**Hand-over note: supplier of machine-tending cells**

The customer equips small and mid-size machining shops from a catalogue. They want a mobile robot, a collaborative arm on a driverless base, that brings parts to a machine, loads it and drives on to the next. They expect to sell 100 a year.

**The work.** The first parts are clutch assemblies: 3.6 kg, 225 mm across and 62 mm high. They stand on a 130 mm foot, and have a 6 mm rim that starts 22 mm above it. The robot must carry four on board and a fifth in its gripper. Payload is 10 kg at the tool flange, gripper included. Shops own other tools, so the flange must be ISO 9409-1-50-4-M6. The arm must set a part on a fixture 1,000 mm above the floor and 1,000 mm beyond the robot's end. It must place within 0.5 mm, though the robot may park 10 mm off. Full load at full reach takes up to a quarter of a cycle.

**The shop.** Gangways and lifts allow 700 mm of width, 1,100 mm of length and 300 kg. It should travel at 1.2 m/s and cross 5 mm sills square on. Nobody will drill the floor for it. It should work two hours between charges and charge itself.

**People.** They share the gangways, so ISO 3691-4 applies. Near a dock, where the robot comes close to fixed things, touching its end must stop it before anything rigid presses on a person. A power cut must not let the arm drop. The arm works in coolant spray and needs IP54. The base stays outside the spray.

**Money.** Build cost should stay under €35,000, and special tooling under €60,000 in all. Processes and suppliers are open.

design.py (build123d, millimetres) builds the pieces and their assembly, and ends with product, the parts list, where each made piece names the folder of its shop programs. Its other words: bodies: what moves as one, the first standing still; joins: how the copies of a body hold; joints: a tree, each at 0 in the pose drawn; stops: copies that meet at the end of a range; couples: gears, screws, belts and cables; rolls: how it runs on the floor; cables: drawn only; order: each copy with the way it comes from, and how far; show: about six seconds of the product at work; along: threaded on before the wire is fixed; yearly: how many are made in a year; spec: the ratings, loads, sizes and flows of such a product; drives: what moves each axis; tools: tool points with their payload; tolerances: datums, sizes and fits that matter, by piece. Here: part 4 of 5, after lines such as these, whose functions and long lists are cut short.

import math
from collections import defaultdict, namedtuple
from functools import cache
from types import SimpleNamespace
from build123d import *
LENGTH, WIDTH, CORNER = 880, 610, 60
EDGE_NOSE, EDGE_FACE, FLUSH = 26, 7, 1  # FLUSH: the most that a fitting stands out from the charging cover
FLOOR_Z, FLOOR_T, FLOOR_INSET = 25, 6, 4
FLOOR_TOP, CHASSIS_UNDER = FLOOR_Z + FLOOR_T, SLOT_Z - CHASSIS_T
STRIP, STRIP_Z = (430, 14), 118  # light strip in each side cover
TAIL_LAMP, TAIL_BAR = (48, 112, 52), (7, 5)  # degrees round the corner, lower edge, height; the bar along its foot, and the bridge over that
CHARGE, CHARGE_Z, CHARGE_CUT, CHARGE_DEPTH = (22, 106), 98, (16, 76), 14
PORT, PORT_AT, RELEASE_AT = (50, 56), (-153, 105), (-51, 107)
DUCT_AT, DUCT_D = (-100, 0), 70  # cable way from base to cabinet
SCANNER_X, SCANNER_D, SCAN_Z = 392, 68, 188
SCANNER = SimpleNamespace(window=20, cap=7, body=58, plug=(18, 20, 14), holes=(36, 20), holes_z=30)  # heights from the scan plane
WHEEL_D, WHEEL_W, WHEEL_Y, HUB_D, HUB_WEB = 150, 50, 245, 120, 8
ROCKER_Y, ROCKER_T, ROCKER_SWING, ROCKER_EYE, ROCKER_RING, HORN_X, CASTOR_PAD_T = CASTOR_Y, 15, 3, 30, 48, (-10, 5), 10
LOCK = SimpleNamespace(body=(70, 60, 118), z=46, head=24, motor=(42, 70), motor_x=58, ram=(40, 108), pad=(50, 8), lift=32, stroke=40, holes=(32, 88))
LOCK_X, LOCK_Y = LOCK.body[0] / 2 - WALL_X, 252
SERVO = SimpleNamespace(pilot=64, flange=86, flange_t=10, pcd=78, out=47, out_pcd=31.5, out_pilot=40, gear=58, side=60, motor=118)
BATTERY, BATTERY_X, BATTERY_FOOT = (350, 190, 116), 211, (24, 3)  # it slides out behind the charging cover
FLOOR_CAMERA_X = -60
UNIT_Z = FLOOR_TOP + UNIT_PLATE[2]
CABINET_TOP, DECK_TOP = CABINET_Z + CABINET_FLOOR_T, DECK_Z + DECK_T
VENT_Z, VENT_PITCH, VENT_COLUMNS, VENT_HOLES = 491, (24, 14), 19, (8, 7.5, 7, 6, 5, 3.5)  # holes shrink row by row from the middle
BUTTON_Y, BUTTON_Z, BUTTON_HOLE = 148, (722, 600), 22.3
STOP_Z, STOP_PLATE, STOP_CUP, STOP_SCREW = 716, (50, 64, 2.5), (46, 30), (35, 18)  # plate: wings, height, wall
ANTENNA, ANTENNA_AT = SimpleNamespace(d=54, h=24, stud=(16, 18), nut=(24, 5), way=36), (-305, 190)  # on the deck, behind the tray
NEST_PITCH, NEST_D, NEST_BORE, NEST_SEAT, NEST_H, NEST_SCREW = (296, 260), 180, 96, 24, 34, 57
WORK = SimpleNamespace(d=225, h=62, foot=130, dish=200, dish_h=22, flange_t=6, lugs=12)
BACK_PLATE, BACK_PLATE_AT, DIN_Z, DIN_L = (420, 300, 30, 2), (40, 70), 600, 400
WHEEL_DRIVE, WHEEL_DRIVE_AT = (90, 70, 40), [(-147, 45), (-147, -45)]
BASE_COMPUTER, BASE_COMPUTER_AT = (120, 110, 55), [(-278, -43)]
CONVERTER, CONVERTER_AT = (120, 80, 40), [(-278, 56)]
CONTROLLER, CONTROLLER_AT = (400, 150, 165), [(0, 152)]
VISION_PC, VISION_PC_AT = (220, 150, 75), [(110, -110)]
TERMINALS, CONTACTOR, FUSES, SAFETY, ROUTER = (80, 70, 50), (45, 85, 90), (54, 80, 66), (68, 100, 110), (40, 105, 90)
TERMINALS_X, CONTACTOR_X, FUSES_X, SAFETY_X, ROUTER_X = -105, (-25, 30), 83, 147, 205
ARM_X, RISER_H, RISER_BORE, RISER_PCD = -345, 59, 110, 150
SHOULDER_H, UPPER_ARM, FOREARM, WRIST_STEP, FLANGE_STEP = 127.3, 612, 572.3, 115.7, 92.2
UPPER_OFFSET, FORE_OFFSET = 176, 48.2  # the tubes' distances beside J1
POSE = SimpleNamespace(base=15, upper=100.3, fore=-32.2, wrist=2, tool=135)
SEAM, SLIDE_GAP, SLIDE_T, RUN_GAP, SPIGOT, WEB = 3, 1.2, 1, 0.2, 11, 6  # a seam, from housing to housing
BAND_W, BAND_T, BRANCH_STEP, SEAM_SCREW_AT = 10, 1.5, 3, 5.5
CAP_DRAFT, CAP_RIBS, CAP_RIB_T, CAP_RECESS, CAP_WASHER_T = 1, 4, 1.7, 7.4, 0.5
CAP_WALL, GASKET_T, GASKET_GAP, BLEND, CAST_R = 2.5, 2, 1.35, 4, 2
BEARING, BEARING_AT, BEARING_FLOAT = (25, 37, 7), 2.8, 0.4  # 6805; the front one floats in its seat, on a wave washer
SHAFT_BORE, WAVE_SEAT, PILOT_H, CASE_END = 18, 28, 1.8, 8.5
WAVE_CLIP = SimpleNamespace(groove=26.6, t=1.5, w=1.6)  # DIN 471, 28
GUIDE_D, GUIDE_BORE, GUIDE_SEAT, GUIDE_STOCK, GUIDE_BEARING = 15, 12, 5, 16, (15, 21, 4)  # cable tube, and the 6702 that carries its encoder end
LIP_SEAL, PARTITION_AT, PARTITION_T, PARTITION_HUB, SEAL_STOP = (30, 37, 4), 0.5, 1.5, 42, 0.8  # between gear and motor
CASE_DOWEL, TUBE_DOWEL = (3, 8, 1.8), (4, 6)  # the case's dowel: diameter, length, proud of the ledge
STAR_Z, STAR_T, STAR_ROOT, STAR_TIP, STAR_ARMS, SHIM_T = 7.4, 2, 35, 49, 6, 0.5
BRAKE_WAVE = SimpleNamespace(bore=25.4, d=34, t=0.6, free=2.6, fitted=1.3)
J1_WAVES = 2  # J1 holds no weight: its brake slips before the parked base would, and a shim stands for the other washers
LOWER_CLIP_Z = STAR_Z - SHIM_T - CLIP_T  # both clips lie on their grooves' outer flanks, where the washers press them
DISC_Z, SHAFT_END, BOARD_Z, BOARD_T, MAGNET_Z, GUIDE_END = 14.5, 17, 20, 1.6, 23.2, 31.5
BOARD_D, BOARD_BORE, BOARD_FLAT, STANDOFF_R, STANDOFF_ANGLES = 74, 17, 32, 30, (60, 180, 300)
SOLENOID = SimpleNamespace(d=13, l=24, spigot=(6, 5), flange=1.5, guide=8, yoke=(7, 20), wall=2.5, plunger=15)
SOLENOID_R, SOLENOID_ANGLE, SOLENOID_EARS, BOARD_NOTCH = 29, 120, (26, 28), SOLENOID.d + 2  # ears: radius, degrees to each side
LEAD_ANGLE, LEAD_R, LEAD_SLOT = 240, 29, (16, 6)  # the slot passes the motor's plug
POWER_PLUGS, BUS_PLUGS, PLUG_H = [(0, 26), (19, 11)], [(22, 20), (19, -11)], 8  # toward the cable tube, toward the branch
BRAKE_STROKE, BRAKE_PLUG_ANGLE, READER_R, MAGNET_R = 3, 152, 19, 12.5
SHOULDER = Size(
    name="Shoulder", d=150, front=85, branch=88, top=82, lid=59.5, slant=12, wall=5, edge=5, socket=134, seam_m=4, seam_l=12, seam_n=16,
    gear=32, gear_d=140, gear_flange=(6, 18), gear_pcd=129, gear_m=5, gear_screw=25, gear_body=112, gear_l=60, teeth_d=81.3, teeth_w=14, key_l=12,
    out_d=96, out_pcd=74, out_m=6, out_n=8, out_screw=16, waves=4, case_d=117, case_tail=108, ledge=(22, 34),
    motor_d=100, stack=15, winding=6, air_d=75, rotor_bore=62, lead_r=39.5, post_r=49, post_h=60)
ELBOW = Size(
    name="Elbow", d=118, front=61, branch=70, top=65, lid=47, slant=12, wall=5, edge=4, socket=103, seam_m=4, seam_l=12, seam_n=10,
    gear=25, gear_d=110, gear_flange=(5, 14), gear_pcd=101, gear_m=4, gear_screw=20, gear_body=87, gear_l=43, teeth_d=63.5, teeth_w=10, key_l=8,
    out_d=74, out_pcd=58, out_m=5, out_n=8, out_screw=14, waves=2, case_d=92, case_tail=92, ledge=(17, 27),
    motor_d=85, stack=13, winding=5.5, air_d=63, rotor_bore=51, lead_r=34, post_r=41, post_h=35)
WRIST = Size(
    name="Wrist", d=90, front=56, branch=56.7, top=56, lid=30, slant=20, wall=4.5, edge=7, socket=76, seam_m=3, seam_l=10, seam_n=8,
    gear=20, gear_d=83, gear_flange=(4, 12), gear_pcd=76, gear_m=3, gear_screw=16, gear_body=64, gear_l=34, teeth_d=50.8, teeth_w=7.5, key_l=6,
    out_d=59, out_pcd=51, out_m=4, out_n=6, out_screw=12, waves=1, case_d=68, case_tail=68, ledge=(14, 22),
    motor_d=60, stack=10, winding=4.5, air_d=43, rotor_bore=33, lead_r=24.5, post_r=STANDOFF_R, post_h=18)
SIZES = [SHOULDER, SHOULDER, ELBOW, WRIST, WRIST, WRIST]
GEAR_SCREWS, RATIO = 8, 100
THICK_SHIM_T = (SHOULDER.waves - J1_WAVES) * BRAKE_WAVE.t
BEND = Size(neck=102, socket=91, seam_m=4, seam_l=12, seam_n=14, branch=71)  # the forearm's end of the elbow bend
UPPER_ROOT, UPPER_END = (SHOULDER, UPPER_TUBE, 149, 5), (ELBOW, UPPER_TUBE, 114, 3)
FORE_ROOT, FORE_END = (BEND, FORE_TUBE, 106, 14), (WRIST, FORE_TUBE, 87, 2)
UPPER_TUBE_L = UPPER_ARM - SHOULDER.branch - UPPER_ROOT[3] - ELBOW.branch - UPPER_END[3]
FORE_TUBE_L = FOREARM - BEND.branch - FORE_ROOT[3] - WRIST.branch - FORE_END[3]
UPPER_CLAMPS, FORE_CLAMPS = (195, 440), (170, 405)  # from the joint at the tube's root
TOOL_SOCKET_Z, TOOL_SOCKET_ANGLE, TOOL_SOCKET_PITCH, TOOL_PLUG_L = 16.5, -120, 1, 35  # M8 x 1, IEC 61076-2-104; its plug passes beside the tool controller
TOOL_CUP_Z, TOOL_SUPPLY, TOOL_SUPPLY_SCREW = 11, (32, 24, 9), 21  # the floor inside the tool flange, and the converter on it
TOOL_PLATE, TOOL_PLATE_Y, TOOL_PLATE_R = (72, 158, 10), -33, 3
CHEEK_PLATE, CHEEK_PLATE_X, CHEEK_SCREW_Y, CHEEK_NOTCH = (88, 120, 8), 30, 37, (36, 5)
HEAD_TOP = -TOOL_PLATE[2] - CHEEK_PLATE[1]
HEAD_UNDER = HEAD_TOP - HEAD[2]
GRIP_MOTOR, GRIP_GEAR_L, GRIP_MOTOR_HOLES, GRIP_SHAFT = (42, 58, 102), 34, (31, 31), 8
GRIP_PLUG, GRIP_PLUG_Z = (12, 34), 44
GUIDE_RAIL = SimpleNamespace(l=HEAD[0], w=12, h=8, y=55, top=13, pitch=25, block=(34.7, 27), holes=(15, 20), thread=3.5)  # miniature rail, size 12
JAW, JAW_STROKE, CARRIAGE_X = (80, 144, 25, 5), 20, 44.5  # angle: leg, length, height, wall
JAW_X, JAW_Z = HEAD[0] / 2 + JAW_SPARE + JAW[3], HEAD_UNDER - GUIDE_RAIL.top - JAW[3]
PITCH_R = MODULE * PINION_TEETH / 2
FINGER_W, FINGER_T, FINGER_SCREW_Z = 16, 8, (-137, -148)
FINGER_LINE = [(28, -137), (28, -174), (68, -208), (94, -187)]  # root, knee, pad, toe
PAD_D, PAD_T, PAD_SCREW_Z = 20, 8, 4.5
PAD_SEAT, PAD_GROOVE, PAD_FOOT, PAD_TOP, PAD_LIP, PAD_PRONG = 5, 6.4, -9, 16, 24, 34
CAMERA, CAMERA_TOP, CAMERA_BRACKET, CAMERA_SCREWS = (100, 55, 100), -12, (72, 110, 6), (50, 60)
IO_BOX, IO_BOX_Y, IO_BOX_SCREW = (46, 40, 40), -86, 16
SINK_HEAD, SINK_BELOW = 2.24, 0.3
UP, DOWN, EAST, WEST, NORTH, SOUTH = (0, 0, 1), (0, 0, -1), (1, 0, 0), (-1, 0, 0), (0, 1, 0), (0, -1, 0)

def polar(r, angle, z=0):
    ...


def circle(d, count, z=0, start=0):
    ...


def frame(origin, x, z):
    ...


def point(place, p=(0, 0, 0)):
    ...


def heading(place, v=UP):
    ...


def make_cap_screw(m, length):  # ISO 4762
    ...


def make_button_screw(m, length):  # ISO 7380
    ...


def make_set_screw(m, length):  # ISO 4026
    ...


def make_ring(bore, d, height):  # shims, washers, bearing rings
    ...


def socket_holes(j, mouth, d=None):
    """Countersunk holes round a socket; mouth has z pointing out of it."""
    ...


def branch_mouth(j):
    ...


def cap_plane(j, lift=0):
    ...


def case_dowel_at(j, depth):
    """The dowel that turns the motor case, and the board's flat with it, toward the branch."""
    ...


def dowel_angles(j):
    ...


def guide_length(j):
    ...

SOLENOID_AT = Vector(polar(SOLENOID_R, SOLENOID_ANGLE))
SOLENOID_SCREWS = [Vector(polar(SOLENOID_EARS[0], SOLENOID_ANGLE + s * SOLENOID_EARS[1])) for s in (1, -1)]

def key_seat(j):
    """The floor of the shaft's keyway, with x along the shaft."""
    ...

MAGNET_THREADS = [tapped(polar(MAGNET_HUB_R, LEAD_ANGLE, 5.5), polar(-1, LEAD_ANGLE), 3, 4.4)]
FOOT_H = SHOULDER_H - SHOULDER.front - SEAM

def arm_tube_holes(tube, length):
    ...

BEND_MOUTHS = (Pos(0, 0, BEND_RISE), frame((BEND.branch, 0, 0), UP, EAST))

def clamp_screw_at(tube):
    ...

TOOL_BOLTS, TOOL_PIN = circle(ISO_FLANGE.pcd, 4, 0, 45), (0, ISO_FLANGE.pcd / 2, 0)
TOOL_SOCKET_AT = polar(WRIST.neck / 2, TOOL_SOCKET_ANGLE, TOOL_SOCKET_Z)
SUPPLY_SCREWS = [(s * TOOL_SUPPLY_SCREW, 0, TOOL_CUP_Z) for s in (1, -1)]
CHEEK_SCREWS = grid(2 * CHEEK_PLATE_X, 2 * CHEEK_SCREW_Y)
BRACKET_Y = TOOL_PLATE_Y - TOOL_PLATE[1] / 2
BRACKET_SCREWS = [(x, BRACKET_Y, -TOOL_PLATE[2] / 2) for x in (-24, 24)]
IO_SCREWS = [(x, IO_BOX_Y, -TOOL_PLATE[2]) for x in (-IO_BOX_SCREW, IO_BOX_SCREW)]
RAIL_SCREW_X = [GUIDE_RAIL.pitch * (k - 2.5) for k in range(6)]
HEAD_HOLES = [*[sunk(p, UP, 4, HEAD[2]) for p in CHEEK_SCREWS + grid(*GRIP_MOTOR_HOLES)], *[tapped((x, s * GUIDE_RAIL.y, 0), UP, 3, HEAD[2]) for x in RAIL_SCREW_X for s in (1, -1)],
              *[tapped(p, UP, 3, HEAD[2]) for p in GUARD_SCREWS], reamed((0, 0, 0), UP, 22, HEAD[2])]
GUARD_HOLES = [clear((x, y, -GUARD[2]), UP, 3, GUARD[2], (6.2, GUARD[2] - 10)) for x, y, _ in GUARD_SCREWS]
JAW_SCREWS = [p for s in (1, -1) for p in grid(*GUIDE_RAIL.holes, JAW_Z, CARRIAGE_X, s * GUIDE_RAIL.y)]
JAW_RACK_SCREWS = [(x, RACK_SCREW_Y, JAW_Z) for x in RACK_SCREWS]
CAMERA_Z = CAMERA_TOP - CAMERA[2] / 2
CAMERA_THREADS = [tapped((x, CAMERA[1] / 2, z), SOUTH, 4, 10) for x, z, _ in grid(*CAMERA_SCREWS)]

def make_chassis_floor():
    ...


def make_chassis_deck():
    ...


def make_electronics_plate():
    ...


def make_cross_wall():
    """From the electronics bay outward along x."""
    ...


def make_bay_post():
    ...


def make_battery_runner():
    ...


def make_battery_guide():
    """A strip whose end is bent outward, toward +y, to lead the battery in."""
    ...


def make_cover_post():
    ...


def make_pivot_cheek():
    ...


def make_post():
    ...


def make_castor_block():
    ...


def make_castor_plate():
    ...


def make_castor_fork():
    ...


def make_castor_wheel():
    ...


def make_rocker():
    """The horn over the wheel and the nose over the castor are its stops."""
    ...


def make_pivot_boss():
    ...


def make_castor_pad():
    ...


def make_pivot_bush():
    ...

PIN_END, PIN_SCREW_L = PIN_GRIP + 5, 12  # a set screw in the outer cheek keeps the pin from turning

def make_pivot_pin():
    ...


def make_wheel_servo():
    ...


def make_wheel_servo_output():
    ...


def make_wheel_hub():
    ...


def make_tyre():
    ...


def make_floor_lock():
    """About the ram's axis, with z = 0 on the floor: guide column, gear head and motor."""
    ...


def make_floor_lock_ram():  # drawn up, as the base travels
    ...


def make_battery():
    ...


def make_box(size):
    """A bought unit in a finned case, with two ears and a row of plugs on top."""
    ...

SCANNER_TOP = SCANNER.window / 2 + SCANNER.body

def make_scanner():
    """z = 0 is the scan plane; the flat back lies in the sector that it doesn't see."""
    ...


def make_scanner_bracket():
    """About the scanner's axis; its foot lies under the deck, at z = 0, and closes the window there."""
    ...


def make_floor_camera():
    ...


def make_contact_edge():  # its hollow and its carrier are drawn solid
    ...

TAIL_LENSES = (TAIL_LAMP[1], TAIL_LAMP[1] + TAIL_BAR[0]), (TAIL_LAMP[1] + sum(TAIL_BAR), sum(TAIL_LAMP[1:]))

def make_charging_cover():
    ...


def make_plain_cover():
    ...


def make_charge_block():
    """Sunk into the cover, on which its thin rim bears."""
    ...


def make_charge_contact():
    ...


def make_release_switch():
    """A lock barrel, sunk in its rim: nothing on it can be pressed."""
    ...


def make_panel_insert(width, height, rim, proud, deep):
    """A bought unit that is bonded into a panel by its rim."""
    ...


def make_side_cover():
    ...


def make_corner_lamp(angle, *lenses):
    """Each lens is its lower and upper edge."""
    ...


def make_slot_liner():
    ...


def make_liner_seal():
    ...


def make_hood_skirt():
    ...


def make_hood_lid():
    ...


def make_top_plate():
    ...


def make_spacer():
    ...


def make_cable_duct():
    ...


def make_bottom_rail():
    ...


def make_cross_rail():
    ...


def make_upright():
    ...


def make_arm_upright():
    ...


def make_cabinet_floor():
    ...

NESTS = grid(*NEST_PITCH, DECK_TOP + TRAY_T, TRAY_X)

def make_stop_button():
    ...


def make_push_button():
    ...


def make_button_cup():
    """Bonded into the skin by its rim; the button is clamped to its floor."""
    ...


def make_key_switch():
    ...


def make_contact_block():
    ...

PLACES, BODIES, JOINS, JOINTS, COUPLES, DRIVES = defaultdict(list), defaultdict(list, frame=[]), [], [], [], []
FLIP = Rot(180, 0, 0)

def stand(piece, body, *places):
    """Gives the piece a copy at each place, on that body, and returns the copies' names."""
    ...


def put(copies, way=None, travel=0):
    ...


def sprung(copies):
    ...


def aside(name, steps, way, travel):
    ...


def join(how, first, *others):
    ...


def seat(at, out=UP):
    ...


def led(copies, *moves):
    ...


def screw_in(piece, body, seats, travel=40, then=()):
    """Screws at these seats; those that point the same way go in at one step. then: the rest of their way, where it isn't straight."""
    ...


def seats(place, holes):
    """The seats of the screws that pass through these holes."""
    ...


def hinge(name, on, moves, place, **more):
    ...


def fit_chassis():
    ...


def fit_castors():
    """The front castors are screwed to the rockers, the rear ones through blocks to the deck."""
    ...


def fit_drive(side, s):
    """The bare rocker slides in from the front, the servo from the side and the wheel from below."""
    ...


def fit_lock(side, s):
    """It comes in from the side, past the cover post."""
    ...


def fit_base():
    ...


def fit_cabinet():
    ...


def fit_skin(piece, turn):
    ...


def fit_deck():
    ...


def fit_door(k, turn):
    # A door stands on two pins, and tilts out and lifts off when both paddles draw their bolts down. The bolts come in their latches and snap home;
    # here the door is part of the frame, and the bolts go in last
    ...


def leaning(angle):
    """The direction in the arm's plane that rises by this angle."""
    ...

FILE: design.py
ASIDE, ALONG_UPPER, ALONG_FORE, ALONG_WRIST = Vector(polar(1, POSE.base - 90)), leaning(POSE.upper), leaning(POSE.fore), leaning(POSE.wrist)
SHOULDER_AT = Vector(ARM_X, 0, DECK_TOP + RISER_H + SHOULDER_H)
ELBOW_AT = SHOULDER_AT + ALONG_UPPER * UPPER_ARM
WRIST_AT = ELBOW_AT + ALONG_FORE * FOREARM + ASIDE * FORE_OFFSET
# Each housing: its origin where its two axes cross, x along its branch and z toward its cap
AXES = [frame(SHOULDER_AT, ASIDE, UP), frame(SHOULDER_AT + ASIDE * UPPER_OFFSET, ALONG_UPPER, ASIDE), frame(ELBOW_AT + ASIDE * UPPER_OFFSET, -ALONG_UPPER, ASIDE),
        frame(WRIST_AT, -ALONG_FORE, -ASIDE), frame(WRIST_AT + ASIDE * WRIST_STEP, -ASIDE, -ALONG_WRIST), frame(WRIST_AT + (ASIDE + ALONG_WRIST) * WRIST_STEP, -ALONG_WRIST, leaning(POSE.wrist + 90))]
FACES = [place * Pos(0, 0, -j.front) for place, j in zip(AXES, SIZES)]
ENDS = [place * Pos(0, 0, j.case_end) for place, j in zip(FACES, SIZES)]
BEND_AT = frame(ELBOW_AT + ASIDE * FORE_OFFSET, ALONG_FORE, ASIDE)
TOOL_AT = AXES[5] * Pos(0, 0, -FLANGE_STEP) * Rot(0, 0, POSE.tool)
BRANCHES = [place * branch_mouth(j) for place, j in zip(AXES, SIZES)]
OUTPUT_SOCKETS = [Pos(ARM_X, 0, DECK_TOP + RISER_H + FOOT_H), BRANCHES[0], BEND_AT * BEND_MOUTHS[0], BRANCHES[4], BRANCHES[5], FACES[5] * Pos(0, 0, -SEAM)]
HOUSED, DRIVEN = ["shoulder", "upper arm", "upper arm", "forearm", "wrist 1", "wrist 2"], ["frame", "shoulder", "forearm", "wrist 1", "wrist 2", "tool"]
# Each axis: how far the pose is from the middle of its range, half the range, rated and peak torque, speed
RATINGS = [(POSE.base, 360, 137, 330, 120), (POSE.upper, 360, 137, 330, 120), (POSE.fore - POSE.upper, 165, 67, 150, 180),
           (POSE.fore - POSE.wrist, 360, 35, 56, 180), (90, 360, 35, 56, 180), (POSE.tool, 360, 35, 56, 180)]


def build_joint(k):
    """One joint, built aside from its motor case outward."""
    j, face, end, housed, driven, rotor = SIZES[k], FACES[k], ENDS[k], HOUSED[k], DRIVEN[k], f"rotor {k + 1}"
    back, front = heading(face), heading(face, DOWN)
    output = OUTPUT_SOCKETS[k] * Pos(0, 0, SEAM)  # the output is clocked by the link that it is screwed to
    part = lambda name, body, *places: stand(f"{j.name} {name}", body, *places)
    bearing = lambda body, depth: stand("Bearing inner ring", rotor, face * Pos(0, 0, depth)) + stand("Bearing outer ring", body, face * Pos(0, 0, depth))
    case, shaft, magnets = part("motor case", housed, face), part("rotor shaft", rotor, face), part("rotor", rotor, face * Pos(0, 0, j.stack_at - 1))
    stator = part("stator", housed, face * Pos(0, 0, j.stack_at)) + part("winding", housed, face * Pos(0, 0, j.stack_at) * FLIP, face * Pos(0, 0, j.stack_at + j.stack))
    wave, cup = part("wave generator", rotor, face), part("flexspline", driven, output)
    gear = part("circular spline", housed, face) + part("crossed roller ring", driven, output) + cup
    wave_key, wave_clip = part("generator key", rotor, face * Location(key_seat(j))), stand("Generator circlip", rotor, face * Pos(0, 0, j.gear_l - j.teeth_w - WAVE_CLIP.t))
    rear, fore = bearing(housed, j.case_floor), bearing(driven, BEARING_AT)
    flange, tube = part("output flange", driven, output), part("cable tube", driven, output * Pos(0, 0, -GUIDE_SEAT))
    bushes = stand("Cable bush", driven, output * Pos(0, 0, -RUN_GAP - WEB), end * Pos(0, 0, GUIDE_END) * FLIP)
    pocket, behind = end * Pos(0, 0, SHAFT_END - GUIDE_BEARING[2]), face * Pos(0, 0, j.gear_l + PARTITION_AT)
    steady = stand("Tube bearing outer ring", rotor, pocket) + stand("Tube bearing inner ring", driven, pocket)
    partition, seal = part("partition", housed, behind), stand("Lip seal", housed, behind * Pos(0, 0, SEAL_STOP))
    housing, key = part("housing", housed, AXES[k]), stand("Case dowel", housed, face * Pos(case_dowel_at(j, j.ledge[0] - CASE_DOWEL[2])))
    dowels = part("flange dowel", driven, *[output * Rot(0, 0, a) * Pos(j.out_pcd / 2, 0, -RUN_GAP) for a in dowel_angles(j)])
    brake = end * Pos(SOLENOID_AT) * Rot(0, 0, SOLENOID_ANGLE)
    solenoid = stand("Brake solenoid", housed, brake) + stand("Brake pin", f"brake pin {k + 1}", brake)
    disc, magnet = stand("Motor code disc", rotor, end * Pos(0, 0, DISC_Z)), stand("Output magnet ring", driven, end * Pos(0, 0, MAGNET_Z))
    under, over = end * Pos(0, 0, BOARD_Z), end * Pos(0, 0, BOARD_Z + BOARD_T)
    board = stand("Drive board", housed, under)
    hanging = lambda r, angle: under * Rot(0, 0, angle - 90) * Pos(0, r, 0) * FLIP
    above = (stand("Power plug", housed, *[over * Pos(*p) * Rot(0, 0, a) for p, a in zip(POWER_PLUGS, (0, 90))]) + stand("Bus plug", housed, *[over * Pos(*p) * Rot(0, 0, a) for p, a in zip(BUS_PLUGS, (0, 90))])
             + stand("Output read head", housed, over * Pos(-MAGNET_R, 0)))
    below = stand("Motor plug", housed, hanging(LEAD_R, LEAD_ANGLE)) + stand("Brake plug", housed, hanging(LEAD_R, BRAKE_PLUG_ANGLE)) + stand("Motor read head", housed, hanging(READER_R, 0))
    posts = lambda r, depth: [face * Pos(*polar(r, a, depth)) for a in STANDOFF_ANGLES]
    join("glue", case, stator[:1], rear[1:], partition)  # retaining compound, which also seals the partition's rim
    join("glue", shaft, magnets, disc, steady[:1])
    join("press", partition, seal)
    join("press", housing, key)
    join("press", flange, dowels)  # down to their heads, on a flat anvil, by a punch that holds their lands along the bolt circle; they slip into the gear
    join("glue", tube, flange)
    join("clamp", tube, bushes)  # they spring out against the bore
    join("press", shaft, rear[:1], fore[:1])
    join("snap", shaft, wave_clip)
    join("solder", board, above, below)
    star = stand("Brake star", f"brake star {k + 1}", end * Pos(0, 0, STAR_Z))
    waves = j.waves if k else J1_WAVES
    washers = stand("Brake wave washer", rotor, *[end * Pos(0, 0, STAR_Z + STAR_T + n * BRAKE_WAVE.t) for n in range(waves)])
    if waves < j.waves:
        washers += stand("Thick brake shim", rotor, end * Pos(0, 0, j.upper_clip_z - SHIM_T - THICK_SHIM_T))
    pose, half, rated, peak, speed = RATINGS[k]
    on, moves = (driven, housed) if k < 2 else (housed, driven)
    hinge(f"J{k + 1}", on, moves, face, range=[-half - pose, half - pose])  # set in the controller; there are no stops
    hinge(rotor, housed, rotor, face)
    hinge(f"brake slip {k + 1}", rotor, f"brake star {k + 1}", end * Pos(0, 0, STAR_Z), holds_by=washers[:1] + star)  # it slips at 98 N m of the joint for each washer: 390 at J2, 195 at J1 and J3
    JOINTS.append({"name": f"brake {k + 1}", "type": "slide", "on": housed, "moves": f"brake pin {k + 1}", "at": point(brake), "axis": front, "range": [0, BRAKE_STROKE],
                   "holds_by": solenoid})  # the coil holds the pin up; without power its spring drops it into the star
    COUPLES.append({"follows": rotor, "drive": f"J{k + 1}", "ratio": RATIO if k < 2 else -RATIO, "between": wave + cup, "unit": True})
    DRIVES.append({"joint": f"J{k + 1}", "by": stator[:1] + magnets, "rated": rated, "peak": peak, "speed": speed, "brake": True})
    steps = [put(case), put(stator, front, j.case_floor), put(rear, front, j.case_end), *aside(rotor, [put(shaft), put(magnets, back, 60)], front, j.case_end + SHAFT_END),
             *aside(f"partition {k + 1}", [put(partition), put(seal, back, 10)], front, j.gear_l + 10),
             led(wave_key, heading(face, (5, 0, 0)), Vector(front) * j.gear_l), put(wave, front, j.gear_l + 5), put(wave_clip, front, j.gear_l), put(gear, front, j.gear_l + 5), put(fore, front, 15),
             *aside(f"housing {k + 1}", [put(housing), put(key, front, j.ledge[0] + 10)], back, j.case_end + 5),
             *screw_in(f"{j.name} gear screw", housed, [face * seat(p, DOWN) for p in circle(j.gear_pcd, GEAR_SCREWS, j.gear_flange[0], 22.5)]),
             put(stand("Flange O-ring", driven, face * Pos(0, 0, 0.35)), front, 10), put(stand("Bearing wave washer", driven, face * Pos(0, 0, PILOT_H)), front, 10),
             *aside(f"output {k + 1}", [put(flange), put(dowels, back, 15), put(tube, back, 15), put(bushes[:1], front, 15), put(part("slide ring", driven, face * Pos(0, 0, -SLIDE_GAP)), back, guide_length(j) + 5)], front, guide_length(j) + 5),
             *screw_in(f"{j.name} flange screw", driven, [output * seat(p, DOWN) for p in circle(j.out_pcd, j.out_n, -RUN_GAP - WEB)]),
             put(steady, back, 70), put(solenoid, back, 80), *screw_in("Solenoid screw", housed, [end * Pos(p.X, p.Y, SOLENOID.flange) for p in SOLENOID_SCREWS], 80),
             put(stand("Rotor spacer", rotor, face * Pos(0, 0, j.case_floor + BEARING[2])), back, 70),
             sprung(stand("Circlip", rotor, end * Pos(0, 0, LOWER_CLIP_Z))), put(stand("Brake shim", rotor, end * Pos(0, 0, STAR_Z - SHIM_T)), back, 70),
             *[put([name], back, 70) for name in star + washers + stand("Brake shim", rotor, end * Pos(0, 0, j.upper_clip_z - SHIM_T))],
             sprung(stand("Circlip", rotor, end * Pos(0, 0, j.upper_clip_z))), put(disc, back, 70), *screw_in("Standoff", housed, posts(STANDOFF_R, j.case_end), 80),
             *aside(f"board {k + 1}", [put(board), put(above, back, 10), put(below, front, 10)], back, 70), put(magnet, back, 60),
             *screw_in("Magnet ring screw", driven, seats(end * Pos(0, 0, MAGNET_Z), MAGNET_THREADS), 5, [Vector(back) * 60]), put(bushes[1:], back, 60)]
    if j.post_r != STANDOFF_R:
        steps += screw_in("Board screw", housed, posts(STANDOFF_R, j.case_end + BOARD_Z + BOARD_T), 60)
    steps += screw_in(f"{j.name} cap post", housed, posts(j.post_r, j.post_foot), 80)
    return {"group": f"joint {k + 1}", "steps": steps}


def seam(j, mouth, body, band, d=None):
    steps = screw_in(f"Seam screw M{j.seam_m}", body, seats(mouth, socket_holes(j, Pos(), d)), 25)
    return steps + ([sprung(stand(band, body, mouth * Pos(0, 0, -BAND_W)))] if band else [])


def build_tube(name, body, root, length, mouths, clamps):
    start, along = mouths[0] * Pos(0, 0, root[3]), heading(mouths[0])
    tube, fittings = stand(f"{name} tube", body, start), stand(f"{name} root fitting", body, mouths[0]) + stand(f"{name} end fitting", body, mouths[1])
    places = [mouths[0] * Pos(0, 0, at - root[0].branch) * frame((0, 0, 0), NORTH, UP) for at in clamps]
    rings = stand(f"{name} cable clamp", body, *places)
    holes = arm_tube_holes(root[1], length)
    dowels = stand("Tube dowel", body, *[start * seat(h.at, h.along) for h in holes])
    join("glue", tube, fittings)  # structural epoxy, cured in a fixture that holds both spigots in line
    join("press", tube, dowels)
    join("clamp", tube, rings)
    return {"group": name.lower(), "steps": [put(tube), put(rings[1:], along, 500), put(rings[:1], tuple(-v for v in along), 200), put(fittings[:1], tuple(-v for v in along), 40), put(fittings[1:], along, 40),
                                             put(dowels, heading(start, -Vector(holes[0].along)), 15), *screw_in("Clamp screw", body, [place * seat((clamp_screw_at(root[1]), 9, 0), NORTH) for place in places])]}


def fit_arm():
    joints = [build_joint(k) for k in range(6)]
    onto = lambda k, way: [joints[k], put([f"@joint {k + 1}"], tuple(way), 30)]
    branch_seam = lambda k: seam(SIZES[k], BRANCHES[k], HOUSED[k], f"{SIZES[k].name} band")
    fore_mouth = BEND_AT * BEND_MOUTHS[1]
    steps = [*onto(0, UP), *seam(SHOULDER, OUTPUT_SOCKETS[0], "frame", "Foot band"), *onto(1, ASIDE), *branch_seam(0),
             build_tube("Upper arm", "upper arm", UPPER_ROOT, UPPER_TUBE_L, BRANCHES[1:3], UPPER_CLAMPS), put(["@upper arm"], tuple(ALONG_UPPER), 30), *branch_seam(1),
             *onto(2, ALONG_UPPER), *branch_seam(2), put(stand("Elbow bend", "forearm", BEND_AT), tuple(-ASIDE), 30), *seam(ELBOW, OUTPUT_SOCKETS[2], "forearm", "Elbow band"),
             build_tube("Forearm", "forearm", FORE_ROOT, FORE_TUBE_L, [fore_mouth, BRANCHES[3]], FORE_CLAMPS), put(["@forearm"], tuple(ALONG_FORE), 30), *seam(BEND, fore_mouth, "forearm", None, BEND.neck + 1),
             *onto(3, ALONG_FORE), *branch_seam(3), *onto(4, ASIDE), *branch_seam(4), *onto(5, ALONG_WRIST), *branch_seam(5),
             *aside("tool flange", [put(stand("Tool flange", "tool", TOOL_AT)), put(stand("Tool supply", "tool", TOOL_AT * Pos(0, 0, TOOL_CUP_Z)), heading(TOOL_AT), 30),
                                    *screw_in("Supply screw", "tool", [TOOL_AT * Pos(x, y, z + 2) for x, y, z in SUPPLY_SCREWS])], heading(TOOL_AT, DOWN), 30), *seam(WRIST, OUTPUT_SOCKETS[5], "tool", "Tool band"),
             *screw_in("Tool socket", "tool", [TOOL_AT * seat(TOOL_SOCKET_AT, polar(1, TOOL_SOCKET_ANGLE))], 20)]
    for j, place, face, body in zip(SIZES, AXES, FACES, HOUSED):
        steps += [put(stand(f"{j.name} cap gasket", body, place * Location(cap_plane(j))), heading(place), 70), put(stand(f"{j.name} cap", body, place), heading(place), 70),
                  *[step for piece, lift in (("Cap washer", 0), ("Cap screw", CAP_WASHER_T))
                    for step in screw_in(piece, body, [face * Pos(*polar(j.post_r, a, j.post_top + CAP_WALL + lift)) for a in STANDOFF_ANGLES])]]
    return steps

def fit_tool():
    t = TOOL_AT
    up, down, out = heading(t), heading(t, DOWN), heading(t, SOUTH)
    pin, under = stand("Tool pin", "tool", t * Pos(TOOL_PIN[0], TOOL_PIN[1], -6)), t * Pos(0, 0, HEAD_UNDER)
    join("press", ["Tool flange-1"], pin)
    camera = t * Pos(0, BRACKET_Y - CAMERA_BRACKET[2] - CAMERA[1] / 2, CAMERA_Z)
    upper = [put(stand("Tool plate", "tool", t)),
             put(stand("Tool cheek", "tool", *[t * frame((s * CHEEK_PLATE_X - CHEEK_PLATE[2] / 2, 0, HEAD_TOP + CHEEK_PLATE[1] / 2), NORTH, EAST) for s in (1, -1)]), down, 20),
             *screw_in("Tool screw", "tool", [t * Pos(*p) for p in CHEEK_SCREWS]), put(stand("Tool controller", "tool", t * Pos(0, IO_BOX_Y, 0)), up, 20),
             *screw_in("Tool controller screw", "tool", [t * seat(p, DOWN) for p in IO_SCREWS])]
    eye = [put(stand("Camera", "tool", camera)), put(stand("Camera bracket", "tool", t * frame((0, BRACKET_Y, 0), EAST, SOUTH)), heading(t, NORTH), 20),
           *screw_in("Short tool screw", "tool", [camera * seat(h.at, NORTH) * Pos(0, 0, CAMERA_BRACKET[2]) for h in CAMERA_THREADS])]
    motor = stand("Gripper motor", "tool", t * Pos(0, 0, HEAD_TOP)) + stand("Gripper motor shaft", "pinion", t * Pos(0, 0, HEAD_TOP))
    gear_level = under * Pos(0, 0, -GUIDE_RAIL.top)
    pinion = stand("Pinion", "pinion", gear_level * Pos(0, 0, 0.5))
    join("glue", pinion, motor[1:])  # retaining compound; the key carries the torque
    head = [put(stand("Head plate", "tool", under)), put(motor, up, 30), *screw_in("Head screw", "tool", seats(under, HEAD_HOLES[4:8])), put(pinion, down, 20)]
    stroke = math.degrees(JAW_STROKE / PITCH_R)
    hinge("grip", "tool", "pinion", t * FLIP, range=[0, stroke])
    DRIVES.append({"joint": "grip", "by": motor, "rated": 4.5, "peak": 9, "speed": 240, "brake": True})  # 150 N at each jaw
    jaws, fingers = [], []
    for s in (1, -1):
        rail = under * Pos(0, s * GUIDE_RAIL.y, 0) * FLIP
        carriages = stand("Carriage", "jaw 1", rail * Pos(CARRIAGE_X, 0, 0)) + stand("Carriage", "jaw 2", rail * Pos(-CARRIAGE_X, 0, 0))
        head.append(put(stand("Guide rail", "tool", rail) + carriages, down, 20))
        for x, shift in zip(RAIL_SCREW_X[3:], (0, 15, -5)):
            head += screw_in("Rail screw", "tool", [rail * Pos(way * x, 0, GUIDE_RAIL.h - 4.5) for way in (1, -1)])
            if shift:
                head[-1]["aside"] = {name: heading(t, (way * shift, 0, 0)) for name, way in zip(carriages, (1, -1))}  # slid off the screws' holes
    for k, side in enumerate((t, t * Rot(0, 0, 180)), 1):
        body, way = f"jaw {k}", heading(side, EAST)
        rack = stand("Rack", body, side * Pos(0, 0, JAW_Z + JAW[3]))
        JOINTS.append({"name": body, "type": "slide", "on": "tool", "moves": body, "at": point(side, (CARRIAGE_X, GUIDE_RAIL.y, HEAD_UNDER - 5)), "axis": way, "range": [0, JAW_STROKE]})
        COUPLES.append({"follows": body, "drive": "grip", "ratio": JAW_STROKE / stroke, "between": rack + pinion})
        built = [put(stand("Jaw", body, side)), put(rack, up, 30), *screw_in("Short tool screw", body, [side * seat(p, DOWN) for p in JAW_RACK_SCREWS])]
        jaws += [*aside(body, built, down, 30), *screw_in("Carriage screw", body, [side * seat(p, DOWN) for p in JAW_SCREWS])]
        for s, place in ((1, side * frame((JAW_X, 0, 0), NORTH, EAST)), (-1, side * frame((JAW_X + FINGER_T, 0, 0), SOUTH, WEST))):
            y, z = s * FINGER_LINE[2][0], FINGER_LINE[2][1]
            finger = [put(stand("Finger", body, place)), put(stand("Finger pad", body, side * frame((JAW_X, y - PAD_T / 2, z), WEST, NORTH)), heading(side, WEST), 20),
                      *screw_in("Pad screw", body, [side * seat((JAW_X + FINGER_T, y, z + step), EAST) for step in (PAD_SCREW_Z, -PAD_SCREW_Z)])]
            fingers += [*aside(f"finger {k} {s}", finger, way, 50), *screw_in("Finger screw", body, [side * seat((JAW_X + FINGER_T - SINK_BELOW, s * FINGER_LINE[0][0], z), EAST) for z in FINGER_SCREW_Z])]
    trayed = stand("Workpiece", "frame", *[Pos(x, y, z + NEST_SEAT) * Rot(0, 0, 10 * k) for k, (x, y, z) in enumerate(NESTS)])
    for k, name in enumerate(trayed, 1):
        join("rests", [name], [f"Nest-{k}"])
    guard = [put(stand("Pinion guard", "tool", under), down, 30), *screw_in("Tool controller screw", "tool", seats(under, GUARD_HOLES))]
    held = stand("Workpiece", "tool", t * Pos(0, 0, FINGER_LINE[2][1] + PAD_SEAT - WORK.dish_h))
    return [put(pin, down, 20), *aside("tool frame", upper, down, 20), *screw_in("Tool bolt", "tool", [t * seat((x, y, -TOOL_PLATE[2]), DOWN) for x, y, _ in TOOL_BOLTS], 140),
            *aside("camera", eye, out, 20), *screw_in("Bracket screw", "tool", [t * seat(p, SOUTH) * Pos(0, 0, CAMERA_BRACKET[2]) for p in BRACKET_SCREWS], 80),
            *aside("head", head, down, 120), *screw_in("Head screw", "tool", seats(under, HEAD_HOLES[:4])), *jaws, *guard, put(held, down, 30), *fingers,
            led(trayed[::2], (0, 0, 55), (0, 320, 0)), led(trayed[1::2], (0, 0, 55), (0, -320, 0))]


ORDER = [*fit_chassis(), *fit_drive("left", 1), *fit_drive("right", -1), *fit_lock("left", 1), *fit_lock("right", -1), *fit_castors(), *fit_base(), *fit_cabinet(),
         *fit_skin("Screen skin", Rot(0, 0, 0)), *fit_skin("Arm end skin", Rot(0, 0, 180)), *fit_door(1, Rot(0, 0, 0)), *fit_door(2, Rot(0, 0, 180)), *fit_deck(), *fit_arm(), *fit_tool()]


# ================================================================ cables
def cable(d, colour, *stretches):
    """A cable along straight runs with bends between them. Each stretch is a body and its corner points."""
    corners = [(body, Vector(p)) for body, points in stretches for p in points]
    runs = [b[1] - a[1] for a, b in zip(corners, corners[1:])]
    through = [[corners[0][0], corners[0][1], runs[0]]]
    for k, (body, p) in enumerate(corners[1:-1]):
        before, after = runs[k], runs[k + 1]
        room = min(before.length * (0.95 if k == 0 else 0.49), after.length * (0.95 if k == len(runs) - 2 else 0.49))
        lead = min(4.5 * d * math.tan(math.radians(before.get_angle(after)) / 2), room)
        through += [[body, p - before.normalized() * lead, before], [body, p + after.normalized() * lead, after]] if lead > 2 else [[body, p, before.normalized() + after.normalized()]]
    through.append([corners[-1][0], corners[-1][1], runs[-1]])
    return {"d": d, "finish": colour + " rubber", "through": [[body, [round(v, 2) for v in p], [round(v, 4) for v in way.normalized()]] for body, p, way in through]}


PLUG_TOP = BOARD_Z + BOARD_T + PLUG_H
# A line's pole on its plugs, its lane where the lines lie side by side, and its angle in the bundle that they make in the hollow shafts
Wiring = namedtuple("Wiring", "d colour plugs pole lane angle")
LINES = [Wiring(3, "red", POWER_PLUGS, 2.5, 4.5, 75), Wiring(3, "black", POWER_PLUGS, -2.5, 1.4, 165), Wiring(2.6, "grey", BUS_PLUGS, 0, -4.2, 345)]  # from board to board
CAMERA_LINE = Wiring(2.6, "green", None, 0, -1.5, 255)  # single-pair Ethernet; its in-line plug under each cap is left out
BUNDLE_R, CABLE_TURN = 2.2, PLUG_TOP + 11  # a full turn shortens the bundle by 1 at most, which the arch over the board gives


def beside_motor(j):
    return max(j.case_tail / 2 + 2, BOARD_FLAT + 4) + (2 if j is not WRIST else 0)


def up_the_tube(k, line, *onward):
    """From joint k's output, up its cable tube, and on through these points."""
    return [(DRIVEN[k], [point(FACES[k], polar(BUNDLE_R, line.angle, z)) for z in (-SEAM, 17)]),
            (HOUSED[k], [*[point(ENDS[k], polar(BUNDLE_R, line.angle, z)) for z in (10, CABLE_TURN)], *onward])]


def through_shaft(k, line):
    """From joint k's output to its board."""
    x, y = line.plugs[0]
    return up_the_tube(k, line, *[point(ENDS[k], (x + line.pole, y, z)) for z in (CABLE_TURN, PLUG_TOP)])


def through_branch(k, line):
    """From joint k's board, past its edge, into the branch."""
    j, (x, y), pole, lane = SIZES[k], line.plugs[1], line.pole, line.lane
    down = beside_motor(j)
    return [(HOUSED[k], [*[point(ENDS[k], p) for p in ((x, y + pole, PLUG_TOP), (x, y + pole, CABLE_TURN), (down, lane, CABLE_TURN))], point(AXES[k], (down, lane, 0))])]


def past_board(k, line):
    """From joint k's output, over the board into the branch."""
    down = beside_motor(SIZES[k])
    return up_the_tube(k, line, point(ENDS[k], (down, line.lane, CABLE_TURN)), point(AXES[k], (down, line.lane, 0)))


def backward(stretches):
    return [(body, points[::-1]) for body, points in stretches[::-1]]


def arm_cables():
    out, plug = [], (CONTROLLER_AT[0][1], CABINET_TOP + CONTROLLER[2] + 8)
    tool = lambda *points: ("tool", [point(TOOL_AT, p) for p in points])
    bend = lambda lane: ("forearm", [point(BEND_AT, (0, lane, 0)), point(BEND_AT, (120, lane, 0))])
    socket = lambda r, lane=0, z=0: tuple(Vector(polar(r, TOOL_SOCKET_ANGLE, TOOL_SOCKET_Z + z)) + Vector(polar(lane, TOOL_SOCKET_ANGLE + 90)))
    pins, lid = WRIST.neck / 2 - 9, TOOL_CUP_Z + TOOL_SUPPLY[2]
    into_cup = lambda line, z: [polar(BUNDLE_R, line.angle - POSE.tool, height) for height in (50, z)]
    to_socket = lambda line: tool(*into_cup(line, lid + 4), socket(22, line.lane / 2, lid + 4 - TOOL_SOCKET_Z), socket(28, line.lane / 2, 2), socket(pins, line.lane / 2, 2))
    for line in LINES:
        lane, x = line.lane, -170 + 2 * line.lane
        supply = ("frame", [(x, *plug), (x, plug[0], 620), (ARM_X, lane, 620)])
        last = tool(*into_cup(line, lid)) if line.plugs is POWER_PLUGS else to_socket(line)
        out += [cable(line.d, line.colour, *way) for way in (
            [supply, *through_shaft(0, line)], through_branch(0, line) + through_shaft(1, line), through_branch(1, line) + backward(through_branch(2, line)),
            [*backward(through_shaft(2, line)), bend(lane), *backward(through_branch(3, line))], backward(through_branch(4, line) + through_shaft(3, line)), backward(through_branch(5, line) + through_shaft(4, line)),
            [*backward(through_shaft(5, line)[1:]), last])]
    line, (x, y) = CAMERA_LINE, VISION_PC_AT[0]
    source = ("frame", [(x - 50, y, CABINET_TOP + VISION_PC[2] + 8), (x - 50, y, 600), (-200, y, 600), (ARM_X, line.lane, 600)])
    out.append(cable(line.d, line.colour, source, *past_board(0, line), *past_board(1, line), *backward(past_board(2, line)), bend(line.lane), *backward(past_board(3, line)),
                     *backward(past_board(4, line)), *backward(past_board(5, line)[1:]), to_socket(line)))
    for colour, lane in (("red", 1), ("black", -1)):
        out.append(cable(1.5, colour, tool((lane - 10, -TOOL_SUPPLY[1] / 2, TOOL_SOCKET_Z - 2), socket(26, lane, -2), socket(pins, lane, -2))))
    for j, end, body in zip(SIZES, ENDS, HOUSED):
        lean = 0.8 if LEAD_R > j.lead_r else -0.8
        phases = [(j.lead_r, -CASE_END - 1.5, 0), (j.lead_r + lean, 0, (LEAD_R - j.lead_r) / 20), (LEAD_R, BOARD_Z - 7, 0)]  # radius, height, slope
        out.append({"d": 3.5, "finish": "orange rubber", "through": [[body, point(end, polar(r, LEAD_ANGLE, z)), heading(end, Vector(polar(slope, LEAD_ANGLE, 1)).normalized())] for r, z, slope in phases]})
        yoke = point(end * Pos(SOLENOID_AT) * Rot(0, 0, SOLENOID_ANGLE), (2, SOLENOID.yoke[1] / 2, 7))
        out.append(cable(1.5, "blue", (body, [yoke, *[point(end, polar(LEAD_R, BRAKE_PLUG_ANGLE, z)) for z in (7, BOARD_Z - 6)]])))
    side, inlet = -IO_BOX[0] / 2, IO_BOX_Y - 10
    return out + [cable(4, "black", tool(socket(WRIST.neck / 2 + TOOL_PLUG_L), socket(inlet / math.sin(math.radians(TOOL_SOCKET_ANGLE))), (side, inlet, TOOL_SOCKET_Z))),
                  cable(4, "black", tool((0, IO_BOX_Y + 3, 0), *[(0, y, HEAD_TOP + GRIP_PLUG_Z) for y in (IO_BOX_Y + 3, -GRIP_MOTOR[1] / 2 - GRIP_PLUG[1])])),
                  cable(4, "black", tool((0, IO_BOX_Y - 3, 0), (0, IO_BOX_Y - 3, -86), (0, BRACKET_Y - CAMERA_BRACKET[2], -86)))]


def pair(d, colour, *points):
    """Two wires side by side, the second black; both end square on the face that they reach."""
    points, wires = [Vector(p) for p in points], []
    ends = {0: (points[1] - points[0]).normalized(), len(points) - 1: (points[-1] - points[-2]).normalized()}
    for finish, shift in ((colour, Vector(1, 1, 1) * 0.38 * d), ("black", Vector(1, 1, 1) * -0.38 * d)):
        wires.append(cable(d, finish, ("frame", [p + shift - ends[k] * shift.dot(ends[k]) if k in ends else p + shift for k, p in enumerate(points)])))
    return wires


def body_cables():
    wire = lambda d, colour, *points: cable(d, colour, ("frame", points))
    plugs = lambda size, at, floor: lambda x, z: [(x, at[1], z), (x, at[1], floor + size[2] + 8)]  # down onto a box's row of plugs
    to_computer, to_converter = plugs(BASE_COMPUTER, BASE_COMPUTER_AT[0], UNIT_Z), plugs(CONVERTER, CONVERTER_AT[0], UNIT_Z)
    to_controller, to_vision = plugs(CONTROLLER, CONTROLLER_AT[0], CABINET_TOP), plugs(VISION_PC, VISION_PC_AT[0], CABINET_TOP)
    above = lambda size, x, z, y=45: [(x, y, DIN_Z + size[1] / 2), (x, y, z)]
    below = lambda size, x, z, y=45: [(x, y, DIN_Z - size[1] / 2), (x, y, z)]
    to_terminals = lambda x, z: below(TERMINALS, x, z)[::-1]
    from_front = lambda y, z, end=-200: [(412, y, z), (end, y, z)]  # under the deck, beside the battery and above the castors
    slack = lambda z, back, x=394: [(x + 34, -20, z), (x, -20, z), (x, back, z)]  # a loop that lets the charging cover come 150 out to be unplugged
    duct = lambda x, y, start, end: [(DUCT_AT[0] + x, y, start), (DUCT_AT[0] + x, y, end)]
    to_safety = lambda dx, dy, low, x, y, high: [*duct(dx, dy, low, high), *below(SAFETY, SAFETY_X + x, high, y)[::-1]]  # up the duct
    switch, battery, release = DECK_TOP - 70, BATTERY_X + BATTERY[0] / 2, RELEASE_AT[0] - 14
    scanner_x, scanner_z, under_deck = SCANNER_X - SCANNER_D / 2 - SCANNER.plug[0] + 6, SCAN_Z + SCANNER_TOP - SCANNER.plug[2], CHASSIS_UNDER - 5
    servo_y, servo_z = ROCKER_Y - ROCKER_T / 2 - SERVO.gear - SERVO.motor + 25, WHEEL_D / 2 + SERVO.side / 2 + 7
    out = [*pair(6.5, "red", (battery + 12, 45, 143), (420, 45, 143), (420, 110, 150), (-20, 110, 150), *duct(16, -2, 150, 450), (-322, -175, 450), (-322, -175, switch)),
           *pair(6.5, "red", (-342, -175, switch), (-342, -175, 640), (-230, 45, 640), (-230, 45, 720), *above(TERMINALS, -130, 720)[::-1]),
           *pair(5, "red", (LENGTH / 2 - CHARGE_DEPTH, 0, CHARGE_Z), (406, 0, CHARGE_Z), (406, 100, 78), (406, 100, 118), (406, 25, 118), (battery, 25, 118)),
           *pair(4, "red", (420, PORT_AT[0] + 12, 90), (400, PORT_AT[0] + 12, 90), *slack(76, -80, 401), (battery, -80, 76)),
           *pair(6.5, "red", *above(TERMINALS, -90, 690), *above(CONTACTOR, -25, 690)[::-1]), *pair(6.5, "red", *below(CONTACTOR, -30, 520), *below(CONTACTOR, 35, 520)[::-1]),
           *pair(6.5, "red", *above(CONTACTOR, 22, 690), *above(FUSES, FUSES_X - 15, 690)[::-1]), *pair(5, "red", *above(FUSES, FUSES_X + 15, 715, 30), *to_controller(FUSES_X + 15, 715)),
           *pair(3, "red", *below(TERMINALS, -135, 520), *duct(-12, 16, 470, 150), *to_converter(-240, 150)), *pair(3.5, "blue", *to_converter(-255, 160)[::-1], *duct(-20, 2, 160, 470), *to_terminals(-122, 520)),
           wire(5, "blue", *to_converter(-300, 125)[::-1], *to_computer(-300, 125)),
           wire(4, "yellow", (412, release, RELEASE_AT[1]), (412, -82, RELEASE_AT[1]), (412, -82, 134), *slack(134, -103), (-20, -103, 134), *to_safety(-11, -5, 134, 28, 55, 484)),
           cable(4, "blue", ("right rocker", [(5, -servo_y - 8, z) for z in (servo_z, 130)]), ("frame", to_safety(-11, 5, 130, 18, 55, 474))),
           cable(4, "blue", ("right rocker", [(5, 8 - servo_y, z) for z in (servo_z, 128)]), ("left rocker", [(5, servo_y - 8, z) for z in (128, servo_z)])),
           wire(4, "blue", *above(TERMINALS, -75, 745, 35), *above(SAFETY, SAFETY_X - 25, 745, 35)[::-1]), wire(4, "blue", *above(TERMINALS, -108, 735, 55), *above(ROUTER, ROUTER_X - 10, 735, 55)[::-1]),
           wire(5, "blue", *above(TERMINALS, -117, 700, 58), *to_controller(-117, 700)), wire(5, "blue", *below(TERMINALS, -72, 505), *to_vision(30, 505)),
           wire(4, "yellow", *below(SAFETY, SAFETY_X - 27, 525, 15), *below(CONTACTOR, 30, 525, 10)[::-1]), wire(4, "yellow", *below(SAFETY, SAFETY_X - 17, 512, 5), *below(CONTACTOR, -25, 512, 5)[::-1]),
           wire(5, "yellow", *below(SAFETY, SAFETY_X - 3, 478, -10), *duct(-12, -14, 478, 142), *to_computer(-246, 142)), wire(5, "yellow", *above(SAFETY, SAFETY_X, 700), *to_controller(SAFETY_X, 700)),
           wire(4, "yellow", (370, 235, STOP_Z), (330, 195, STOP_Z), *above(SAFETY, SAFETY_X + 15, STOP_Z, 15)[::-1]),
           wire(4, "yellow", (-370, -235, STOP_Z), (-350, -215, STOP_Z), (-350, -215, 675), (-250, -215, 675), *above(SAFETY, SAFETY_X - 13, 675, 0)[::-1]),
           *pair(2, "grey", (376, BUTTON_Y, BUTTON_Z[0]), (350, BUTTON_Y, BUTTON_Z[0]), *above(SAFETY, SAFETY_X + 28, BUTTON_Z[0], 35)[::-1]),
           *pair(2, "grey", (376, BUTTON_Y, BUTTON_Z[1]), (330, BUTTON_Y, BUTTON_Z[1]), (300, 10, 520), *below(SAFETY, SAFETY_X + 20, 520, 10)[::-1]),
           wire(6, "grey", (396.5, -31, 640), (300, -31, 640), *to_vision(190, 640)), wire(5, "green", *below(ROUTER, ROUTER_X + 7, 505, 20), *to_vision(160, 505)),
           wire(5, "green", *above(ROUTER, ROUTER_X + 10, 700), *to_controller(180, 700)), wire(5, "green", *below(ROUTER, ROUTER_X - 10, 468, 0), *duct(-3, 0, 468, 136), *to_computer(-238, 136)),
           wire(4, "grey", (FLOOR_CAMERA_X, 0, FLOOR_TOP + 45), (FLOOR_CAMERA_X, 0, 122), (-200, 0, 122), *to_computer(-230, 122)),
           wire(4, "green", (420, *PORT_AT), (404, *PORT_AT), (404, PORT_AT[0], 148), *slack(152, -104), (-200, -104, 152), *to_computer(-254, 152)),
           wire(3, "yellow", (LENGTH / 2 - FLOOR_INSET, -120, 36), (417, -120, 36), (417, -120, 157), (-20, -120, 157), *to_safety(-4, -9, 157, 8, 55, 462)),
           wire(3, "yellow", (FLOOR_INSET - LENGTH / 2, -108, 36), (-410, -108, 36), (-410, -108, 156), *to_safety(-4, 9, 156, 0, 55, 457)),
           wire(5, "yellow", (scanner_x, 0, scanner_z), (scanner_x, 0, under_deck), (scanner_x, -110, under_deck), (-20, -110, under_deck), *to_safety(17, -17, under_deck - 4, 10, -18, 450)),
           wire(5, "yellow", (-scanner_x, 0, scanner_z), (-scanner_x, 0, 150), *to_safety(-22, -10, 150, 22, -18, 444)),
           wire(5, "black", (*ANTENNA_AT, DECK_TOP - ANTENNA.stud[1]), (*ANTENNA_AT, 728), (160, ANTENNA_AT[1], 728), *above(ROUTER, ROUTER_X, 728, 20)[::-1]),
           *pair(2, "grey", (419.2, -284.2, 140), (408, -270, 140), *from_front(-112, 143), *to_computer(-278, 143)),
           *pair(2, "grey", (-419.2, 284.2, 140), (-400, 265, 140), (-400, 20, 140), *to_computer(-318, 140))]
    for s, at in zip((1, -1), WHEEL_DRIVE_AT):
        to_drive = plugs(WHEEL_DRIVE, at, UNIT_Z)
        from_lock = lambda x, z: [(LOCK_X + LOCK.motor_x + x, s * y, z) for y in (LOCK_Y - LOCK.body[1] / 2, 80)]
        out += [*pair(4.5, "red", *below(FUSES, FUSES_X + 12 * s, 494, 40 + 8 * s), (-40, 19 * s, 494), *duct(4, 19 * s, 494, 150), *to_drive(-140, 150)),
                cable(6, "orange", ("frame", to_drive(-118, 140)[::-1]), ("left rocker" if s > 0 else "right rocker", [(-4, s * servo_y, 140), (-4, s * servo_y, servo_z)])),
                wire(4, "green", *to_drive(-178, 114 + 3 * s)[::-1], (-215, -20 + 8 * s, 114 + 3 * s), *to_computer(-290 - 3 * s, 114 + 3 * s)),
                wire(3, "blue", *to_converter(-272 + 4 * s, 106 - 2 * s)[::-1], (-205, 30 + 10 * s, 106 - 2 * s), *to_drive(-162, 106 - 2 * s)),
                wire(5, "yellow", *to_drive(-129, 160)[::-1], *to_safety(*((17, 17) if s > 0 else (-6, -24)), 200, -20 + 7 * s, 32, 435 + 3 * s)),
                wire(4, "blue", *from_lock(0, 146), *to_safety(*((14, 10) if s > 0 else (27, -4)), 146, 14 + 14 * s, -30, 415 - 5 * s)),
                wire(4, "green", *from_lock(12, 158), *to_computer(-322 + 3 * s, 158)),
                *pair(2, "grey", (-100, s * (WIDTH / 2 - 5), STRIP_Z), (-100, s * 90, STRIP_Z), *to_computer(-284 + 2 * s, STRIP_Z + 10)),
                *pair(2, "blue", (-60, s * 267, VENT_Z), (-100, s * 267, VENT_Z), (-240, s * 240, VENT_Z), (-240, 0, VENT_Z), *to_terminals(-112 + 2 * s, VENT_Z))]
        for sx in (1, -1):
            out += pair(2, "blue", (sx * 419.2, s * 284.2, 417), (sx * 370, s * 235, 417), (sx * 370, 20, 460), *to_terminals(-92 + 6 * sx + 2 * s, 460))
    return out


if __name__ == "__main__":
    assembly = Compound(children=[
        *[place * make_chassis_floor() for place in PLACES["Chassis floor"]],  # Chassis floor
        *[place * make_battery_runner() for place in PLACES["Battery runner"]],  # Battery runner
        *[place * make_battery_guide() for place in PLACES["Battery guide"]],  # Battery guide
        *[place * make_cross_wall() for place in PLACES["Cross wall"]],  # Cross wall
        *[place * make_bay_post() for place in PLACES["Bay post"]],  # Bay post
        *[place * make_cover_post() for place in PLACES["Cover post"]],  # Cover post
        *[place * make_pivot_cheek() for place in PLACES["Pivot cheek"]],  # Pivot cheek
        *[place * make_chassis_deck() for place in PLACES["Chassis deck"]],  # Chassis deck
        *[place * make_post() for place in PLACES["Post"]],  # Post
        *[place * make_castor_block() for place in PLACES["Castor block"]],  # Castor block
        *[place * make_castor_plate() for place in PLACES["Castor plate"]],  # Castor plate
        *[place * make_castor_fork() for place in PLACES["Castor fork"]],  # Castor fork
        *[place * make_castor_wheel() for place in PLACES["Castor wheel"]],  # Castor wheel
        *[place * make_ring(8.4, 16, 1.6) for place in PLACES["Castor washer"]],  # Castor washer
        *[place * make_cap_screw(8, 55) for place in PLACES["Castor screw"]],  # Castor screw
        *[place * make_cap_screw(8, 14) for place in PLACES["Front castor screw"]],  # Front castor screw
        *[place * make_rocker() for place in PLACES["Rocker"]],  # Rocker
        *[place * make_pivot_boss() for place in PLACES["Pivot boss"]],  # Pivot boss
        *[place * make_castor_pad() for place in PLACES["Castor pad"]],  # Castor pad
        *[place * make_pivot_bush() for place in PLACES["Pivot bush"]],  # Pivot bush
        *[place * make_pivot_pin() for place in PLACES["Pivot pin"]],  # Pivot pin
        *[place * make_set_screw(4, PIN_SCREW_L) for place in PLACES["Pivot screw"]],  # Pivot screw
        *[place * make_wheel_servo() for place in PLACES["Wheel servo"]],  # Wheel servo
        *[place * make_wheel_servo_output() for place in PLACES["Wheel servo output"]],  # Wheel servo output
        *[place * make_cap_screw(5, 25) for place in PLACES["Wheel servo screw"]],  # Wheel servo screw
        *[place * make_wheel_hub() for place in PLACES["Wheel hub"]],  # Wheel hub
        *[place * make_tyre() for place in PLACES["Tyre"]],  # Tyre
        *[place * make_cap_screw(5, 16) for place in PLACES["Hub screw"]],  # Hub screw
        *[place * make_floor_lock() for place in PLACES["Floor lock"]],  # Floor lock
        *[place * make_floor_lock_ram() for place in PLACES["Floor lock ram"]],  # Floor lock ram
        *[place * make_button_screw(6, 16) for place in PLACES["Floor lock screw"]],  # Floor lock screw
        *[place * make_floor_camera() for place in PLACES["Floor camera"]],  # Floor camera
        *[place * make_battery() for place in PLACES["Battery"]],  # Battery
        *[place * make_cap_screw(6, 12) for place in PLACES["Battery screw"]],  # Battery screw
        *[place * make_electronics_plate() for place in PLACES["Electronics plate"]],  # Electronics plate
        *[place * make_cap_screw(6, 10) for place in PLACES["Plate screw"]],  # Plate screw
        *[place * make_box(WHEEL_DRIVE) for place in PLACES["Wheel drive"]],  # Wheel drive
        *[place * make_box(BASE_COMPUTER) for place in PLACES["Base computer"]],  # Base computer
        *[place * make_box(CONVERTER) for place in PLACES["Converter"]],  # Converter
        *[place * make_cap_screw(4, 8) for place in PLACES["Unit screw"]],  # Unit screw
        *[place * make_scanner() for place in PLACES["Laser scanner"]],  # Laser scanner
        *[place * make_scanner_bracket() for place in PLACES["Scanner bracket"]],  # Scanner bracket
        *[place * make_button_screw(4, 12) for place in PLACES["Scanner screw"]],  # Scanner screw
        *[place * make_cap_screw(4, 12) for place in PLACES["Sensor screw"]],  # Sensor screw
        *[place * make_contact_edge() for place in PLACES["Contact edge"]],  # Contact edge
        *[place * make_charging_cover() for place in PLACES["Charging cover"]],  # Charging cover
        *[place * make_plain_cover() for place in PLACES["Plain cover"]],  # Plain cover
        *[place * make_side_cover() for place in PLACES["Side cover"]],  # Side cover
        *[place * make_button_screw(4, 8) for place in PLACES["Cover screw"]],  # Cover screw
        *[place * make_corner_lamp(TAIL_LAMP[0], *TAIL_LENSES) for place in PLACES["Tail lamp"]],  # Tail lamp
        *[place * make_panel_insert(*STRIP, 3, 1, 5) for place in PLACES["Light strip"]],  # Light strip
        *[place * make_charge_block() for place in PLACES["Charge block"]],  # Charge block
        *[place * make_charge_contact() for place in PLACES["Charge contact"]],  # Charge contact
        *[place * make_panel_insert(*PORT, 4, FLUSH, 20) for place in PLACES["Service port"]],  # Service port
        *[place * make_release_switch() for place in PLACES["Release switch"]],  # Release switch
        *[place * make_ring(22, 29, 6) for place in PLACES["Release switch nut"]],  # Release switch nut
        *[place * make_contact_block() for place in PLACES["Release switch contacts"]],  # Release switch contacts
        *[place * make_button_cup() for place in PLACES["Button cup"]],  # Button cup
        *[place * make_push_button() for place in PLACES["Push button"]],  # Push button
        *[place * make_ring(22, 29, 6) for place in PLACES["Push button nut"]],  # Push button nut
        *[place * make_contact_block() for place in PLACES["Push button contacts"]],  # Push button contacts
        *[place * make_key_switch() for place in PLACES["Key switch"]],  # Key switch
        *[place * make_ring(22, 29, 6) for place in PLACES["Key switch nut"]],  # Key switch nut
        *[place * make_contact_block() for place in PLACES["Key switch contacts"]],  # Key switch contacts
        *[place * make_stop_button() for place in PLACES["Stop button"]],  # Stop button
        *[place * make_ring(22, 29, 6) for place in PLACES["Stop button nut"]],  # Stop button nut
        *[place * make_contact_block() for place in PLACES["Stop button contacts"]],  # Stop button contacts
        *[place * make_slot_liner() for place in PLACES["Slot liner"]],  # Slot liner
        *[place * make_liner_seal() for place in PLACES["Liner seal"]],  # Liner seal
        *[place * make_hood_lid() for place in PLACES["Hood lid"]],  # Hood lid
        *[place * make_hood_skirt() for place in PLACES["Hood skirt"]],  # Hood skirt
        *[place * make_top_plate() for place in PLACES["Top plate"]],  # Top plate
        *[place * make_spacer() for place in PLACES["Spacer"]],  # Spacer

        *[place * make_cable_duct() for place in PLACES["Cable duct"]],  # Cable duct
        *[place * make_cabinet_floor() for place in PLACES["Cabinet floor"]],  # Cabinet floor
        *[place * make_bottom_rail() for place in PLACES["Bottom rail"]],  # Bottom rail
        *[place * make_cross_rail() for place in PLACES["Cross rail"]],  # Cross rail
        *[place * make_upright() for place in PLACES["Upright"]],  # Upright
        *[place * make_arm_upright() for place in PLACES["Arm upright"]],  # Arm upright
